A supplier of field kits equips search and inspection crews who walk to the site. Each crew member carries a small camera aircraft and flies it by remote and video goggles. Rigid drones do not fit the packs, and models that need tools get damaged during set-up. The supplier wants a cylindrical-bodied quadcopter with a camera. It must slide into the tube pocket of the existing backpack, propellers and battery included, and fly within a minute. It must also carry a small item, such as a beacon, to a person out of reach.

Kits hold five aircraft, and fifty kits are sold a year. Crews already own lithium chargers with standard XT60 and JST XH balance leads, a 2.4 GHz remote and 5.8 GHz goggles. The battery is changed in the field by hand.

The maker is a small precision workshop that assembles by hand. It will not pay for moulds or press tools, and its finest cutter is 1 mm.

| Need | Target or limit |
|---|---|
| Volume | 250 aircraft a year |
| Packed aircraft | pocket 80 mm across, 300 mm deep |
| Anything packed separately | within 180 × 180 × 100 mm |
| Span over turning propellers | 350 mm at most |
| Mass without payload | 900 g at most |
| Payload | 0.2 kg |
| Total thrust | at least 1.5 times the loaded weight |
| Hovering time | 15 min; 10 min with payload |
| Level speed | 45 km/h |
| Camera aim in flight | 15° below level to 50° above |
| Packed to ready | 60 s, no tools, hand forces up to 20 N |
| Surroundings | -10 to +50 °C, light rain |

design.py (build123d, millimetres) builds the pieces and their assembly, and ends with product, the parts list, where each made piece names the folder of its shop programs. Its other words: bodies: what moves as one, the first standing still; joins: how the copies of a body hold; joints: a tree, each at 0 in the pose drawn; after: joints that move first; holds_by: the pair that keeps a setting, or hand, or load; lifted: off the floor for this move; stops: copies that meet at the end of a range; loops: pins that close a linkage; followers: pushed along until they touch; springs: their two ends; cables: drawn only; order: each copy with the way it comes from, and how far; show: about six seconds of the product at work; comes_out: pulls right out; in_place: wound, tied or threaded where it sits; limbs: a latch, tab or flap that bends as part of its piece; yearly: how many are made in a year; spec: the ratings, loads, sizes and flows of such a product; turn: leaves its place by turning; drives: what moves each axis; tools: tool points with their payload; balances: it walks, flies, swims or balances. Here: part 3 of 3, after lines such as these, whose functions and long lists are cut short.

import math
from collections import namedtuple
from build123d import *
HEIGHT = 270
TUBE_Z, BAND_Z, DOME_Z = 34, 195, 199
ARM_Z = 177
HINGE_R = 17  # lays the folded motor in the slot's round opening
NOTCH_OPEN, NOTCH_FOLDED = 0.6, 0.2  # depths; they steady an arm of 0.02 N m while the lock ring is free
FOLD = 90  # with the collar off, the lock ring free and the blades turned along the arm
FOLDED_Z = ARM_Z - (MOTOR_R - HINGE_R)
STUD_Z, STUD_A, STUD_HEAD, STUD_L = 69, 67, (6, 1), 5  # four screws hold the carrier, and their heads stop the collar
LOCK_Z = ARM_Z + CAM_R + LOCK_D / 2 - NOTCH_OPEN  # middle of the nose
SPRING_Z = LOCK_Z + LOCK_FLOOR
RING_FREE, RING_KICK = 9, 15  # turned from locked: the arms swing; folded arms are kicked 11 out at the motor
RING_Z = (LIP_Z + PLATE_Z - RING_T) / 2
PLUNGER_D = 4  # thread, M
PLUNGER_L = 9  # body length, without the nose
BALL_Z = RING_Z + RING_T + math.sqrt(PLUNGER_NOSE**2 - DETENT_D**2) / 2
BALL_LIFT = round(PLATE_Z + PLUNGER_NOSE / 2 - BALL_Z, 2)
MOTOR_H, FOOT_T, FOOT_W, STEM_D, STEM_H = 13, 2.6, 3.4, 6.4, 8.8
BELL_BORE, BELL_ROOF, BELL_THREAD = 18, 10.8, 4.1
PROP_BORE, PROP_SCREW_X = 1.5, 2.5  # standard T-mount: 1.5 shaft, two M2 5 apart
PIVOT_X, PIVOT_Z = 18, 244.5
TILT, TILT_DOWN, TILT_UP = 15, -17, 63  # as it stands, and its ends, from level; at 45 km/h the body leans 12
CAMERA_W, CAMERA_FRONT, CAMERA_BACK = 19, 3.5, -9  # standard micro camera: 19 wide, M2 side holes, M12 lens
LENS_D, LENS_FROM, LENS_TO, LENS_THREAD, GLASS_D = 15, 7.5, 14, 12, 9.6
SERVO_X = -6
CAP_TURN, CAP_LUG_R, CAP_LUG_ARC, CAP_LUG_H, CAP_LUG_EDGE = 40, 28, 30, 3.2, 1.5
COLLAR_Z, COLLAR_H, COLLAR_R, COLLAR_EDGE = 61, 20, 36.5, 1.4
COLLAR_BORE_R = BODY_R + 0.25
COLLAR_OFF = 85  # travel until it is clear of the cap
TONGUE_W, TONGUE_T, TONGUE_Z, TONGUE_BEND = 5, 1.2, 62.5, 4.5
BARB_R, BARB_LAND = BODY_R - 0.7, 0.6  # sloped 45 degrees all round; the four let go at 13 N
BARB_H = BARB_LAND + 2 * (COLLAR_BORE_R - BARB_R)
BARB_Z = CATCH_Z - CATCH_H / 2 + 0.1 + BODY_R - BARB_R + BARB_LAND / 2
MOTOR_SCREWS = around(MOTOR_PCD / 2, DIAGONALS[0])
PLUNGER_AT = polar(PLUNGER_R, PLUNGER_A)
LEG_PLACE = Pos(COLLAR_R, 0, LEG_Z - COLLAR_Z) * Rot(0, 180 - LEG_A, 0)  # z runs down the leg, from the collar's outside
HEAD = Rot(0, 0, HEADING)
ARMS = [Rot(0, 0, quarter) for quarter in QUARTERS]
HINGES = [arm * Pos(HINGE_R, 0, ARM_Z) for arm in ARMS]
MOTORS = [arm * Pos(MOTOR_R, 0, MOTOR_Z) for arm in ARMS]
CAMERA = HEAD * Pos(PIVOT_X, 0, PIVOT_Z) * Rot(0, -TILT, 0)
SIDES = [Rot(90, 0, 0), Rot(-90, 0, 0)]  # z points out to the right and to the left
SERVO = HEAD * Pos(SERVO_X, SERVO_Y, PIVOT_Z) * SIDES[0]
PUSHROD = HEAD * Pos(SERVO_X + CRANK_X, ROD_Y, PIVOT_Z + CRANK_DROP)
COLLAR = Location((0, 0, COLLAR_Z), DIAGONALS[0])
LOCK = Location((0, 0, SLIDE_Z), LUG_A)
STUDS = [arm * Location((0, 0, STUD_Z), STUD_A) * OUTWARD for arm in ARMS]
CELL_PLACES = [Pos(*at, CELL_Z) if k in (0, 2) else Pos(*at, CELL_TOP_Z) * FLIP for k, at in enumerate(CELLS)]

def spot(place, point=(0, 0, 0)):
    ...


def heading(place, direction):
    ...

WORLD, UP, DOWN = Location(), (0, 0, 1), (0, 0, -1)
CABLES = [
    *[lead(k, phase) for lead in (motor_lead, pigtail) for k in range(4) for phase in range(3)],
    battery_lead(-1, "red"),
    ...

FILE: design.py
# ======== Product

BLACK, CARBON, ANODISED, BRIGHT, BLACKENED = "#2c2c2e plastic", "#333335 plastic", "#2c2c2e anodised", "aluminium", "blackened steel"
MOTOR = "brushless outrunner motor 1505, 2700 KV, 18 V, 11 A, shaft 1.5"
LENS = "camera lens M12, 2.1 mm"
SERVO_UNIT = "hobby servo sub-micro 5 g, 5 V, 0.08 N m, with horn"
PLUNGER = "ball plunger M4 x 9, slot, steel, 4 to 9 N"
N = range(1, 5)


def made(folder, material, finish, **more):
    return {"folder": folder, "material": material, "finish": finish, **more}


def bought(name, material, finish, grams, **more):
    return {"bought": name, "material": material, "finish": finish, "grams": grams, **more}


def tapped(d, pitch, start, end):
    return {"male": False, "d": d, "pitch": pitch, "from": list(start), "to": list(end)}


def bought_m3(name, length, grams, finish="steel"):
    return bought(f"{name} M3 x {length}", "steel 10.9", finish, grams, threads=[{"male": True, "d": 3, "pitch": 0.5, "from": [0, 0, 0], "to": [0, 0, -length]}])


def copies(name, first=1, last=4):
    return [f"{name}-{n}" for n in range(first, last + 1)]


def share(name, n, count):
    """The copies of a piece that belong to arm n."""
    return copies(name, count * (n - 1) + 1, count * n)


def propeller(n):
    return f"Propeller {'CCW' if n % 2 else 'CW'}-{(n + 1) // 2}"


def stator_parts(n):
    return [f"Motor base-{n}", f"Motor stator-{n}", f"Motor winding-{n}", *share("Motor bearing", n, 2)]


def put(names, way=None, travel=0, place=WORLD):
    names = [names] if isinstance(names, str) else names
    return {"put": names, "from": heading(place, way), "travel": travel} if way else {"put": names}


def arm_steps(n):
    """An arm is built aside, passed in through its slot's round opening, and pushed up until its pin is fast in the hub."""
    arm = ARMS[n - 1]
    left, right = share("Hinge washer", n, 2)[::-1]
    return [
        {"group": f"arm {n}", "steps": [
            put(f"Arm root-{n}"), put(f"Root bush-{n}", (1, 0, 0), 20, arm), put(f"Arm tube-{n}", (1, 0, 0), 20, arm),
            put(f"Motor bracket-{n}", (1, 0, 0), 15, arm), put(f"Cross screw-{n}", UP, 15), put(f"Lead bush-{n}", (1, 0, 0), 30, arm),
            put([*stator_parts(n), f"Motor bell-{n}", f"Motor magnets-{n}"], UP, 15), put(share("Motor screw", n, 4), DOWN, 10),
            put(f"Hinge pin-{n}", (0, 1, 0), 20, arm), put(left, (0, 1, 0), 10, arm), put(right, (0, -1, 0), 10, arm)]},
        {"put": [f"@arm {n}"], "path": [[0, 0, FOLDED_Z - ARM_Z], spot(arm, (30, 0, 0))]}]


def cell_steps(n, way):
    """A cell gets its insulator, and is then set against the strap that it is welded to."""
    return [{"group": f"cell {n}", "steps": [put(f"Cell-{n}"), put(f"Insulator-{n}", UP, 5, CELL_PLACES[n - 1])]}, put(f"@cell {n}", way, 70)]


product = {
    "name": "Backpack FPV quadcopter",
    "yearly": 250,
    "balances": True,
    "pieces": {
        "Body tube": made("body_tube", "phenolic laminate", CARBON),
        "Hub": made("hub", "aluminium 6061-T6", ANODISED),
        "Hub plate": made("hub_plate", "aluminium 7075-T6", BRIGHT),
        "Lock ring": made("lock_ring", "aluminium 7075-T6", ANODISED),
        "Lock slide": made("lock_slide", "PA12", BLACK),
        "Lock pin": made("lock_pin", "acetal (POM)", "white plastic"),
        "Lock spring": made("lock_spring", "spring steel", "steel"),
        "Arm root": made("arm_root", "aluminium 7075-T6", ANODISED),
        "Motor bracket": made("motor_bracket", "aluminium 6061-T6", "#bdb8ae anodised"),
        "Board tray": made("board_tray", "aluminium 5052-H32", BRIGHT),
        "Flight controller": made("flight_controller", "FR4", "black plastic"),
        "Dome": made("dome", "PA12", BLACK),
        "Camera cradle": made("camera_cradle", "aluminium 5052-H32", BRIGHT),
        "Trunnion": made("trunnion", "stainless steel 303", "stainless steel"),
        "Servo bracket": made("servo_bracket", "PA12", BLACK),
        "Pushrod": made("pushrod", "stainless steel 304", "stainless steel"),
        "Carrier": made("carrier", "PA12", BLACK),
        "Pack top": made("pack_top", "PA12", BLACK),
        "Pack base": made("pack_base", "PA12", BLACK),
        "Cell link": made("cell_link", "copper", "nickel"),
        "Cell bridge": made("cell_bridge", "copper", "nickel"),
        "Cell tie": made("cell_tie", "copper", "nickel"),
        "Cell terminal": made("cell_terminal", "copper", "nickel"),
        "Bottom cap": made("bottom_cap", "aluminium 5052-H32", "#dccb8e anodised"),
        "Cap liner": made("cap_liner", "PA12", BLACK),
        "Collar": made("collar", "PA12", BLACK),
        "Arm tube": bought("woven carbon fibre tube 6.5 x 5 x 67.5", "carbon fibre", CARBON, 1.4),
        **{f"Propeller {hand}": bought(f"two-blade propeller 4 x 2.2 inch, T-mount, {hand}, balanced", "PC", "#9a9a9c plastic", 1.3) for hand in ("CCW", "CW")},
        "Leg rod": bought("pultruded carbon fibre rod 3.5 x 80", "carbon fibre", CARBON, 1.2),
        "Motor base": bought(MOTOR, "aluminium 7075", "black anodised", 0.6, threads=[tapped(2, 0.4, (*at, 0), (*at, FOOT_T)) for at in MOTOR_SCREWS]),
        "Motor stator": bought(MOTOR, "silicon steel", "steel", 2.8),
        "Motor winding": bought(MOTOR, "copper", "copper", 2.6),
        "Motor bearing": bought(MOTOR, "bearing steel", "steel", 0.25),
        "Motor bell": bought(MOTOR, "aluminium and steel", "black anodised", 5, threads=[tapped(2, 0.4, (x, 0, MOTOR_H), (x, 0, MOTOR_H - BELL_THREAD)) for x in (-PROP_SCREW_X, PROP_SCREW_X)]),
        "Motor magnets": bought(MOTOR, "neodymium", "nickel", 2),
        "Speed controller": bought("four-channel brushless speed controller 30 A, 18 V, with current sensor, conformal coated, holes 30.5", "FR4", "black plastic", 13),
        "Video transmitter": bought("HD video transmitter 5.8 GHz, 18 V 4 W, with heat spreader, conformal coated, holes 30.5", "FR4 and aluminium", "red anodised", 15),
        "Thermal pad": bought("thermal pad 22 x 22 x 1.5, 3 W/mK, self-adhesive", "silicone", "grey rubber", 1.8),
        "Receiver": bought("radio receiver 2.4 GHz, 5 V, conformal coated", "FR4", "green plastic", 1),
        "Capacitor": bought("electrolytic capacitor 330 uF 35 V, low ESR, 8 x 16", "aluminium", "dark blue plastic", 1.4),
        "Video antenna": bought("sleeve antenna 5.8 GHz with U.FL lead", "copper in plastic", "black plastic", 1.5),
        "Radio antenna": bought("flexible dipole antenna 2.4 GHz, 60 x 6, self-adhesive, with U.FL lead", "copper in polyimide", "black plastic", 0.6),
        "Camera": bought("HD FPV camera, micro 19 x 19, 5 V 0.5 W", "ABS and FR4", "black plastic", 5, threads=[
            *[tapped(2, 0.4, (0, side * CAMERA_W / 2, 0), (0, side * (CAMERA_W / 2 - 3.2), 0)) for side in (-1, 1)], tapped(LENS_THREAD, 0.5, (CAMERA_FRONT, 0, 0), (CAMERA_FRONT - 6, 0, 0))]),
        "Lens": bought(LENS, "aluminium", "black anodised", 3.5, threads=[{"male": True, "d": LENS_THREAD, "pitch": 0.5, "from": [-1.5, 0, 0], "to": [LENS_FROM, 0, 0]}]),
        "Lens glass": bought(LENS, "glass", "#4a5278 plastic", 0.2),  # glass with a blue coating
        "Servo case": bought(SERVO_UNIT, "PA6", "black plastic", 4.6),
        "Servo horn": bought(SERVO_UNIT, "acetal", "black plastic", 0.4),
        "Pivot bush": bought("flanged plain bush 4 x 5.5 x 4, flange 9.5, plastic", "filled pa6 with solid lubricant", "dark grey plastic", 0.12),
        "Cell": bought("lithium-ion cell 18650, 3.6 V, 3 Ah, 36 A, 56 A for a minute", "nickel-plated steel DC01", "black plastic", 48),
        "Insulator": bought("insulating ring for 18650, 10 x 17.5 x 0.25, self-adhesive", "fish paper", "dark green paint", 0.05),
        "Foam pad": bought("foam pad 12 x 1.6, self-adhesive", "foam", "black rubber", 0.04),
        "Battery plug": bought("XT60 connector, male, 60 A", "PA6 and brass", "yellow plastic", 3.5),
        "Battery socket": bought("XT60 connector, female, 60 A", "PA6 and brass", "yellow plastic", 3.5),
        "Balance socket": bought("JST XH connector, 6 poles", "PA6 and brass", "white plastic", 0.7),
        "Motor plug": bought("MR30 connector, male, 3 poles, 15 A", "PA6 and brass", "yellow plastic", 0.9),
        "Motor socket": bought("MR30 connector, female, 3 poles, 15 A", "PA6 and brass", "yellow plastic", 0.9),
        "Lead bush": bought("nylon sleeve 4.5 x 5 x 4", "PA6", "black plastic", 0.03),
        "Root bush": bought("nylon sleeve 2.6 x 3.2 x 16.8", "PA6", "black plastic", 0.05),
        "Supply sleeve": bought("silicone sleeve 3 x 4 x 10", "silicone", "black rubber", 0.06),
        "Payload strap": bought("hook-and-loop strap 15 x 200", "nylon fabric", "black rubber", 2),
        "Plunger body": bought(PLUNGER, "mild steel", BLACKENED, 0.67, threads=[{"male": True, "d": PLUNGER_D, "pitch": 0.7, "from": [0, 0, -PLUNGER_L], "to": [0, 0, 0]}]),
        "Plunger ball": bought(PLUNGER, "hardened steel", "hardened steel", 0.064),
        "Damper": bought("silicone damper ring 4.2 x 7 x 5", "silicone", "blue rubber", 0.15),
        "Spacer": bought("round spacer M3 x 10, plain, outside 4.2", "aluminium", BRIGHT, 0.16),
        "Short spacer": bought("aluminium round spacer M3 x 5, plain, outside 6", "aluminium", BRIGHT, 0.27),
        "Standoff": {"bought": "STANDOFF M3x6"},
        "Insert": {"bought": "INSERT M3x5"},
        "Carrier insert": {"bought": "INSERT M3x4"},
        "Hinge pin": {"bought": "ISO2338 3x16"},
        "Hinge washer": bought("nylon retaining washer for M3, 7 x 0.5", "PA6", "white plastic", 0.02),
        "Dowel": {"bought": "ISO2338 2.5x8"},
        "Motor screw": {"bought": "ISO4762 M2x5", "finish": BLACKENED},
        "Propeller screw": {"bought": "ISO4762 M2x8", "finish": BLACKENED},
        "Pivot screw": {"bought": "ISO4762 M2x8", "finish": BLACKENED},
        "Cross screw": {"bought": "ISO4762 M2x2", "finish": BLACKENED},
        "Slide screw": {"bought": "ISO4762 M2x8", "finish": BLACKENED},
        "Dome screw": {"bought": "ISO4762 M3x8"},
        "Tray screw": {"bought": "ISO7380 M3x6"},
        "Plate screw": bought_m3("ISO 7380-2 flanged button screw", 12, 0.9),
        "Ring screw": bought_m3("ISO 7380-2 flanged button screw", 6, 0.6),
        "Stack screw": bought_m3("ISO 7380-2 flanged button screw", 25, 1.5),
        "Stop screw": bought_m3("extra-low head socket screw", STUD_L, 0.45, BLACKENED),

        "Servo screw": {"bought": "TAPPING 2.2x9.5"},
        "Bracket screw": {"bought": "TAPPING 2.2x9.5"},
    },
    "bodies": {
        "body": ["Body tube-1"],
        **{f"arm {n}": [f"Arm root-{n}", f"Root bush-{n}", f"Arm tube-{n}", f"Motor bracket-{n}", f"Cross screw-{n}", f"Lead bush-{n}", *share("Motor screw", n, 4), *stator_parts(n)] for n in N},
        **{f"rotor {n}": [f"Motor bell-{n}", f"Motor magnets-{n}", propeller(n), *share("Propeller screw", n, 2)] for n in N},
        **{f"lock {n}": [f"Lock pin-{n}"] for n in N},
        "lock ring": ["Lock ring-1", "Lock slide-1", "Slide screw-1"],
        "lock ball": ["Plunger ball-1"],
        "camera": ["Camera-1", "Lens-1", "Lens glass-1", "Camera cradle-1", *copies("Trunnion", 1, 2), *copies("Pivot screw", 1, 2)],
        "horn": ["Servo horn-1"],
        "pushrod": ["Pushrod-1"],
        "landing gear": ["Collar-1", *copies("Leg rod")],
    },
    # Machine screws take medium thread-locker, but for the propeller and pivot screws: it would craze PC and ABS, so these come with a dry nylon patch.
    "joins": [
        ["Hub-1", "Body tube-1", "glue"], *[[name, "Hub-1", "press"] for name in copies("Dowel", 1, 2)],
        *[[name, f"Hinge pin-{n}", "press"] for n in N for name in share("Hinge washer", n, 2)],
        *[[f"{piece}-{n}", f"Arm tube-{n}", "glue"] for n in N for piece in ("Arm root", "Motor bracket", "Lead bush")],
        *[[f"Root bush-{n}", f"Arm root-{n}", "glue"] for n in N],
        *[[name, "Board tray-1", "press"] for name in copies("Standoff")],  # self-clinching; the clinch groove isn't drawn
        *[[name, "Dome-1", "press"] for name in copies("Insert", 1, 3)],  # knurled and melted in
        *[[name, "Carrier-1", "press"] for name in copies("Carrier insert")],
        *[[name, "Dome-1", "glue"] for name in copies("Pivot bush", 1, 2)],  # cured with the camera in, which lines them up; the cradle keeps their flanges home
        ["Receiver-1", "Servo bracket-1", "glue"], ["Video antenna-1", "Dome-1", "glue"], ["Radio antenna-1", "Dome-1", "glue"],
        *[[name, "Board tray-1", "glue"] for name in (*copies("Motor socket"), *copies("Supply sleeve", 1, 2), "Capacitor-1", "Thermal pad-1")],
        *[[f"Motor plug-{n}", f"Motor socket-{n}", "press"] for n in N], ["Battery plug-1", "Battery socket-1", "press"],  # by their contacts' friction
        ["Battery socket-1", "Pack base-1", "glue"], ["Balance socket-1", "Pack base-1", "glue"], ["Pack top-1", "Pack base-1", "glue"],
        *[join for n in range(1, 6) for join in ([f"Insulator-{n}", f"Cell-{n}", "glue"], [f"Foam pad-{n}", "Pack top-1", "glue"])],
        *[[strap, f"Cell-{n}", "weld"] for strap, cells in (  # spot-welded
            ("Cell terminal-2", [5]), ("Cell tie-1", [5, 1]), ("Cell link-1", [1, 2]), ("Cell bridge-1", [2, 3]), ("Cell link-2", [3, 4]), ("Cell terminal-1", [4])) for n in cells],
        ["Cap liner-1", "Bottom cap-1", "glue"], ["Payload strap-1", "Cap liner-1", "tie"],  # the liner is bonded while it is locked in a carrier, which squares it
        ["Pack base-1", "Carrier-1", "snap"], ["Cap liner-1", "Carrier-1", "snap"],
        *[[name, "Collar-1", "glue"] for name in copies("Leg rod")],
    ],
    "joints": [
        {"name": "collar", "type": "slide", "on": "body", "moves": "landing gear", "at": [0, 0, COLLAR_Z], "axis": [0, 0, -1], "range": [0, COLLAR_OFF], "comes_out": True, "lifted": True,
         "holds_by": ["Collar-1", "Body tube-1"]},
        *[{"name": f"fold {n}", "type": "hinge", "on": "body", "moves": f"arm {n}", "at": spot(HINGES[n - 1]), "axis": heading(ARMS[n - 1], (0, 1, 0)), "range": [0, FOLD],
           "holds_by": [f"Lock pin-{n}", f"Arm root-{n}"], "after": {"collar": COLLAR_OFF, "arm lock": RING_FREE}} for n in N],
        {"name": "arm lock", "type": "hinge", "on": "body", "moves": "lock ring", "at": [0, 0, RING_Z], "axis": [0, 0, 1], "range": [0, RING_KICK], "holds_by": ["Plunger ball-1", "Lock ring-1"]},
        {"name": "lock ball", "type": "slide", "on": "body", "moves": "lock ball", "at": [*PLUNGER_AT, BALL_Z], "axis": [0, 0, 1], "range": [0, BALL_LIFT]},
        *[{"name": f"lock {n}", "type": "slide", "on": "body", "moves": f"lock {n}", "at": spot(ARMS[n - 1], (HINGE_R, 0, LOCK_Z)), "axis": [0, 0, 1], "range": [0, NOTCH_OPEN + 0.1]} for n in N],
        *[{"name": f"rotor {n}", "type": "hinge", "on": f"arm {n}", "moves": f"rotor {n}", "at": spot(MOTORS[n - 1]), "axis": [0, 0, 1]} for n in N],
        {"name": "tilt servo", "type": "hinge", "on": "body", "moves": "horn", "at": spot(SERVO), "axis": heading(SERVO, UP), "range": [TILT_DOWN - TILT, TILT_UP - TILT]},
        {"name": "pushrod", "type": "hinge", "on": "horn", "moves": "pushrod", "at": spot(PUSHROD), "axis": heading(SERVO, UP)},
        {"name": "camera tilt", "type": "hinge", "on": "body", "moves": "camera", "at": spot(CAMERA), "axis": heading(SERVO, UP)},
    ],
    "loops": [{"between": ["pushrod", "camera"], "at": spot(PUSHROD, (PIVOT_X - SERVO_X, 0, 0)), "axis": heading(SERVO, UP)}],
    "stops": [*[{"joint": f"fold {n}", "at": end, "between": [f"Arm root-{n}", "Hub-1"]} for n in N for end in (0, FOLD)],
              *[{"joint": "arm lock", "at": end, "between": ["Lock slide-1", "Body tube-1"]} for end in (0, RING_KICK)],
              {"joint": "collar", "at": 0, "between": ["Collar-1", "Stop screw-1"]}],
    "followers": [*[{"joint": f"lock {n}", "between": [f"Lock pin-{n}", f"Arm root-{n}"], "toward": -1} for n in N],
                  {"joint": "lock ball", "between": ["Plunger ball-1", "Lock ring-1"], "toward": -1},
                  *[{"joint": f"tongue {n}", "between": ["Collar-1", "Body tube-1", "Bottom cap-1"], "toward": -1} for n in N]],
    "springs": [{"copy": f"Lock spring-{n}", "from": [f"lock {n}", spot(ARMS[n - 1], (HINGE_R, 0, SPRING_Z))], "to": ["body", spot(ARMS[n - 1], (HINGE_R, 0, DOME_Z))]} for n in N],
    "limbs": [{"name": f"tongue {n}", "of": "Collar-1", "at": spot(COLLAR * arm, (COLLAR_BORE_R + TONGUE_T / 2, 0, TONGUE_Z - COLLAR_Z)), "axis": heading(COLLAR * arm, (0, 1, 0)), "range": [0, TONGUE_BEND],
               "box": [list(corner) for corner in zip(*map(sorted, zip(spot(arm, (BARB_R - 0.5, -TONGUE_W / 2 - 0.3, TONGUE_Z - COLLAR_Z + 0.2)),
                                                                        spot(arm, (COLLAR_BORE_R + TONGUE_T + 0.2, TONGUE_W / 2 + 0.3, BARB_Z + BARB_H / 2 + 0.3 - COLLAR_Z)))))]}
              for n, arm in zip(N, ARMS)],
    "drives": [
        *[{"joint": f"rotor {n}", "by": [f"Motor stator-{n}", f"Motor magnets-{n}"], "rated": 0.02, "peak": 0.039, "speed": 30500 * 6} for n in N],  # 0.019 hovers with the payload; 0.032 gives 4.1 N
        {"joint": "tilt servo", "by": ["Servo case-1", "Servo horn-1"], "rated": 0.027, "peak": 0.08, "speed": 500},
    ],
    "tools": [{"on": "Cap liner-1", "at": [0, 0, TUBE_Z - 15], "payload_kg": 0.2}],  # the payload is strapped into the cap
    "cables": CABLES,
    "order": [
        put("Hub-1"), put(copies("Dowel", 1, 2), DOWN, 10), put("Body tube-1", DOWN, 35),
        *[step for n in N for step in arm_steps(n)],
        {"group": "plate", "steps": [put("Hub plate-1"), put("Lock ring-1", DOWN, 10), put("Ring screw-1", DOWN, 10), put(["Plunger body-1", "Plunger ball-1"], UP, 10)]},
        put("@plate", DOWN, 155), put(copies("Plate screw", 1, 8), DOWN, 155), put("Lock slide-1", (1, 0, 0), 10, LOCK), put("Slide screw-1", (1, 0, 0), 15, LOCK),
        {"group": "carrier", "steps": [put("Carrier-1"), *[put(f"Carrier insert-{n}", UP, 10, STUDS[n - 1]) for n in N]]},
        put("@carrier", DOWN, 145), *[put(f"Stop screw-{n}", UP, 10, STUDS[n - 1]) for n in N],
        put(copies("Lock pin"), UP, 25), put(copies("Lock spring"), UP, 15),
        # The boards are stacked and soldered on the bench; the motors are plugged in as the tray goes on
        {"group": "tray", "steps": [
            put("Board tray-1"), put(copies("Standoff"), DOWN, 12), put([*copies("Motor socket"), *copies("Supply sleeve", 1, 2), "Capacitor-1", "Thermal pad-1"], UP, 15),
            put("Video transmitter-1", UP, 20), put(copies("Short spacer"), UP, 10), put("Speed controller-1", UP, 15), put(copies("Spacer"), UP, 10), put(copies("Damper"), UP, 15),
            put("Flight controller-1", UP, 10), put(copies("Damper", 5, 8), UP, 10), put(copies("Stack screw"), UP, 30), put(copies("Motor plug"), DOWN, 10)]},
        put("@tray", UP, 20), put(copies("Tray screw"), UP, 35),
        {"group": "camera", "steps": [put("Camera-1"), put("Camera cradle-1", (1, 0, 0), 20, CAMERA), put(["Lens-1", "Lens glass-1"], (1, 0, 0), 10, CAMERA)]},
        {"group": "servo", "steps": [put("Servo bracket-1"), put(["Servo case-1", "Servo horn-1"], (0, 1, 0), 30, SERVO), put(copies("Servo screw", 1, 2), UP, 15, SERVO),
                                     put("Receiver-1", DOWN, 15)]},
        {"group": "dome", "steps": [
            put("Dome-1"), put(copies("Insert", 1, 3), DOWN, 10),
            *[{"put": [f"Pivot bush-{n}"], "path": [spot(HEAD, (0, side * 7.5, 0)), spot(HEAD, (-25, 0, 0)), [0, 0, -55]]} for n, side in ((1, 1), (2, -1))],
            {"put": ["Video antenna-1"], "path": [[0, 0, -15], spot(HEAD, (0, -10, 0)), [0, 0, -40]]}, {"put": ["Radio antenna-1"], "path": [spot(HEAD, (6, 0, 0)), [0, 0, -40]]},
            {"put": ["@camera"], "path": [spot(HEAD, (-30.5, 0, 0)), [0, 0, -60]]},
            *[put(f"{piece}-{n}", UP, 25, CAMERA * side) for n, side in zip(N, SIDES) for piece in ("Trunnion", "Pivot screw")],
            put("@servo", DOWN, 75),
            {"put": ["Pushrod-1"], "in_place": "threaded"},  # hooked into the crank, then into the horn of the loose servo
            put(copies("Bracket screw", 1, 2), DOWN, 50)]},
        put("@dome", UP, 35), put(copies("Dome screw", 1, 3), DOWN, 180),
        {"group": "pack top", "steps": [put("Pack top-1"), put(copies("Foam pad", 1, 5), DOWN, 60)]},
        {"group": "pack base", "steps": [put("Pack base-1"), put(["Battery socket-1", "Balance socket-1"], DOWN, 45)]},
        {"group": "pack", "steps": [
            put("Cell terminal-2"), *cell_steps(5, UP), put("Cell tie-1", UP, 5), *cell_steps(1, DOWN), put("Cell link-1", DOWN, 5), *cell_steps(2, UP),
            put("Cell bridge-1", UP, 5), *cell_steps(3, DOWN), put("Cell link-2", DOWN, 5), *cell_steps(4, UP), put("Cell terminal-1", UP, 5),
            put("@pack base", DOWN, 15), put("@pack top", UP, 60)]},
        put("@pack", DOWN, 140),
        {"group": "landing gear", "steps": [put("Collar-1"), *[put(f"Leg rod-{n}", UP, 30, COLLAR * ARMS[n - 1] * LEG_PLACE) for n in N]]},
        put("@landing gear", DOWN, COLLAR_OFF),
        put([propeller(n) for n in N], UP, 8), put(copies("Propeller screw", 1, 8), UP, 10),
        put("Battery plug-1", DOWN, 45),  # only now, as a motor that starts can cut a hand
        {"group": "cap", "steps": [put("Cap liner-1"), {"put": ["Payload strap-1"], "in_place": "threaded"}, put("Bottom cap-1", DOWN, 35)]},
        {**put("@cap", DOWN, 10), "turn": {"at": [0, 0, TUBE_Z], "axis": [0, 0, 1], "angle": -CAP_TURN}},
    ],
    "show": [
        {"move": {**{f"rotor {n}": 1080 * (-1) ** (n + 1) for n in N}, "tilt servo": TILT_UP - TILT}, "seconds": 1.2, "steady": True},
        {"move": {**{f"rotor {n}": 2520 * (-1) ** (n + 1) for n in N}, "tilt servo": TILT_DOWN - TILT}, "seconds": 1.6, "steady": True},
        {"move": {**{f"rotor {n}": 2880 * (-1) ** (n + 1) for n in N}, "tilt servo": 0}, "seconds": 0.6},
        {"move": {"collar": COLLAR_OFF, "arm lock": RING_FREE}, "seconds": 0.7},
        {"move": {f"fold {n}": FOLD for n in N}, "seconds": 0.9},
        {"move": {"arm lock": 0}, "seconds": 0.3},
        {"move": {"arm lock": RING_FREE}, "seconds": 0.3},
        {"move": {"arm lock": RING_KICK, **{f"fold {n}": FOLD - 9 for n in N}}, "seconds": 0.3},
        {"move": {f"fold {n}": 0 for n in N}, "seconds": 0.7},
        {"move": {"collar": 0, "arm lock": 0}, "seconds": 0.6},
    ],
    "spec": {"size": [None, None, HEIGHT], "grams": 800, "volts": 18, "watts": 190, "run_hours": 0.25,  # 88% of the pack; 11 minutes with the payload
             "loads": [{"on": f"Motor bracket-{n}", "newtons": 4.1, "way": [0, 0, 1], "at": spot(MOTORS[n - 1])} for n in N]},  # full thrust
}
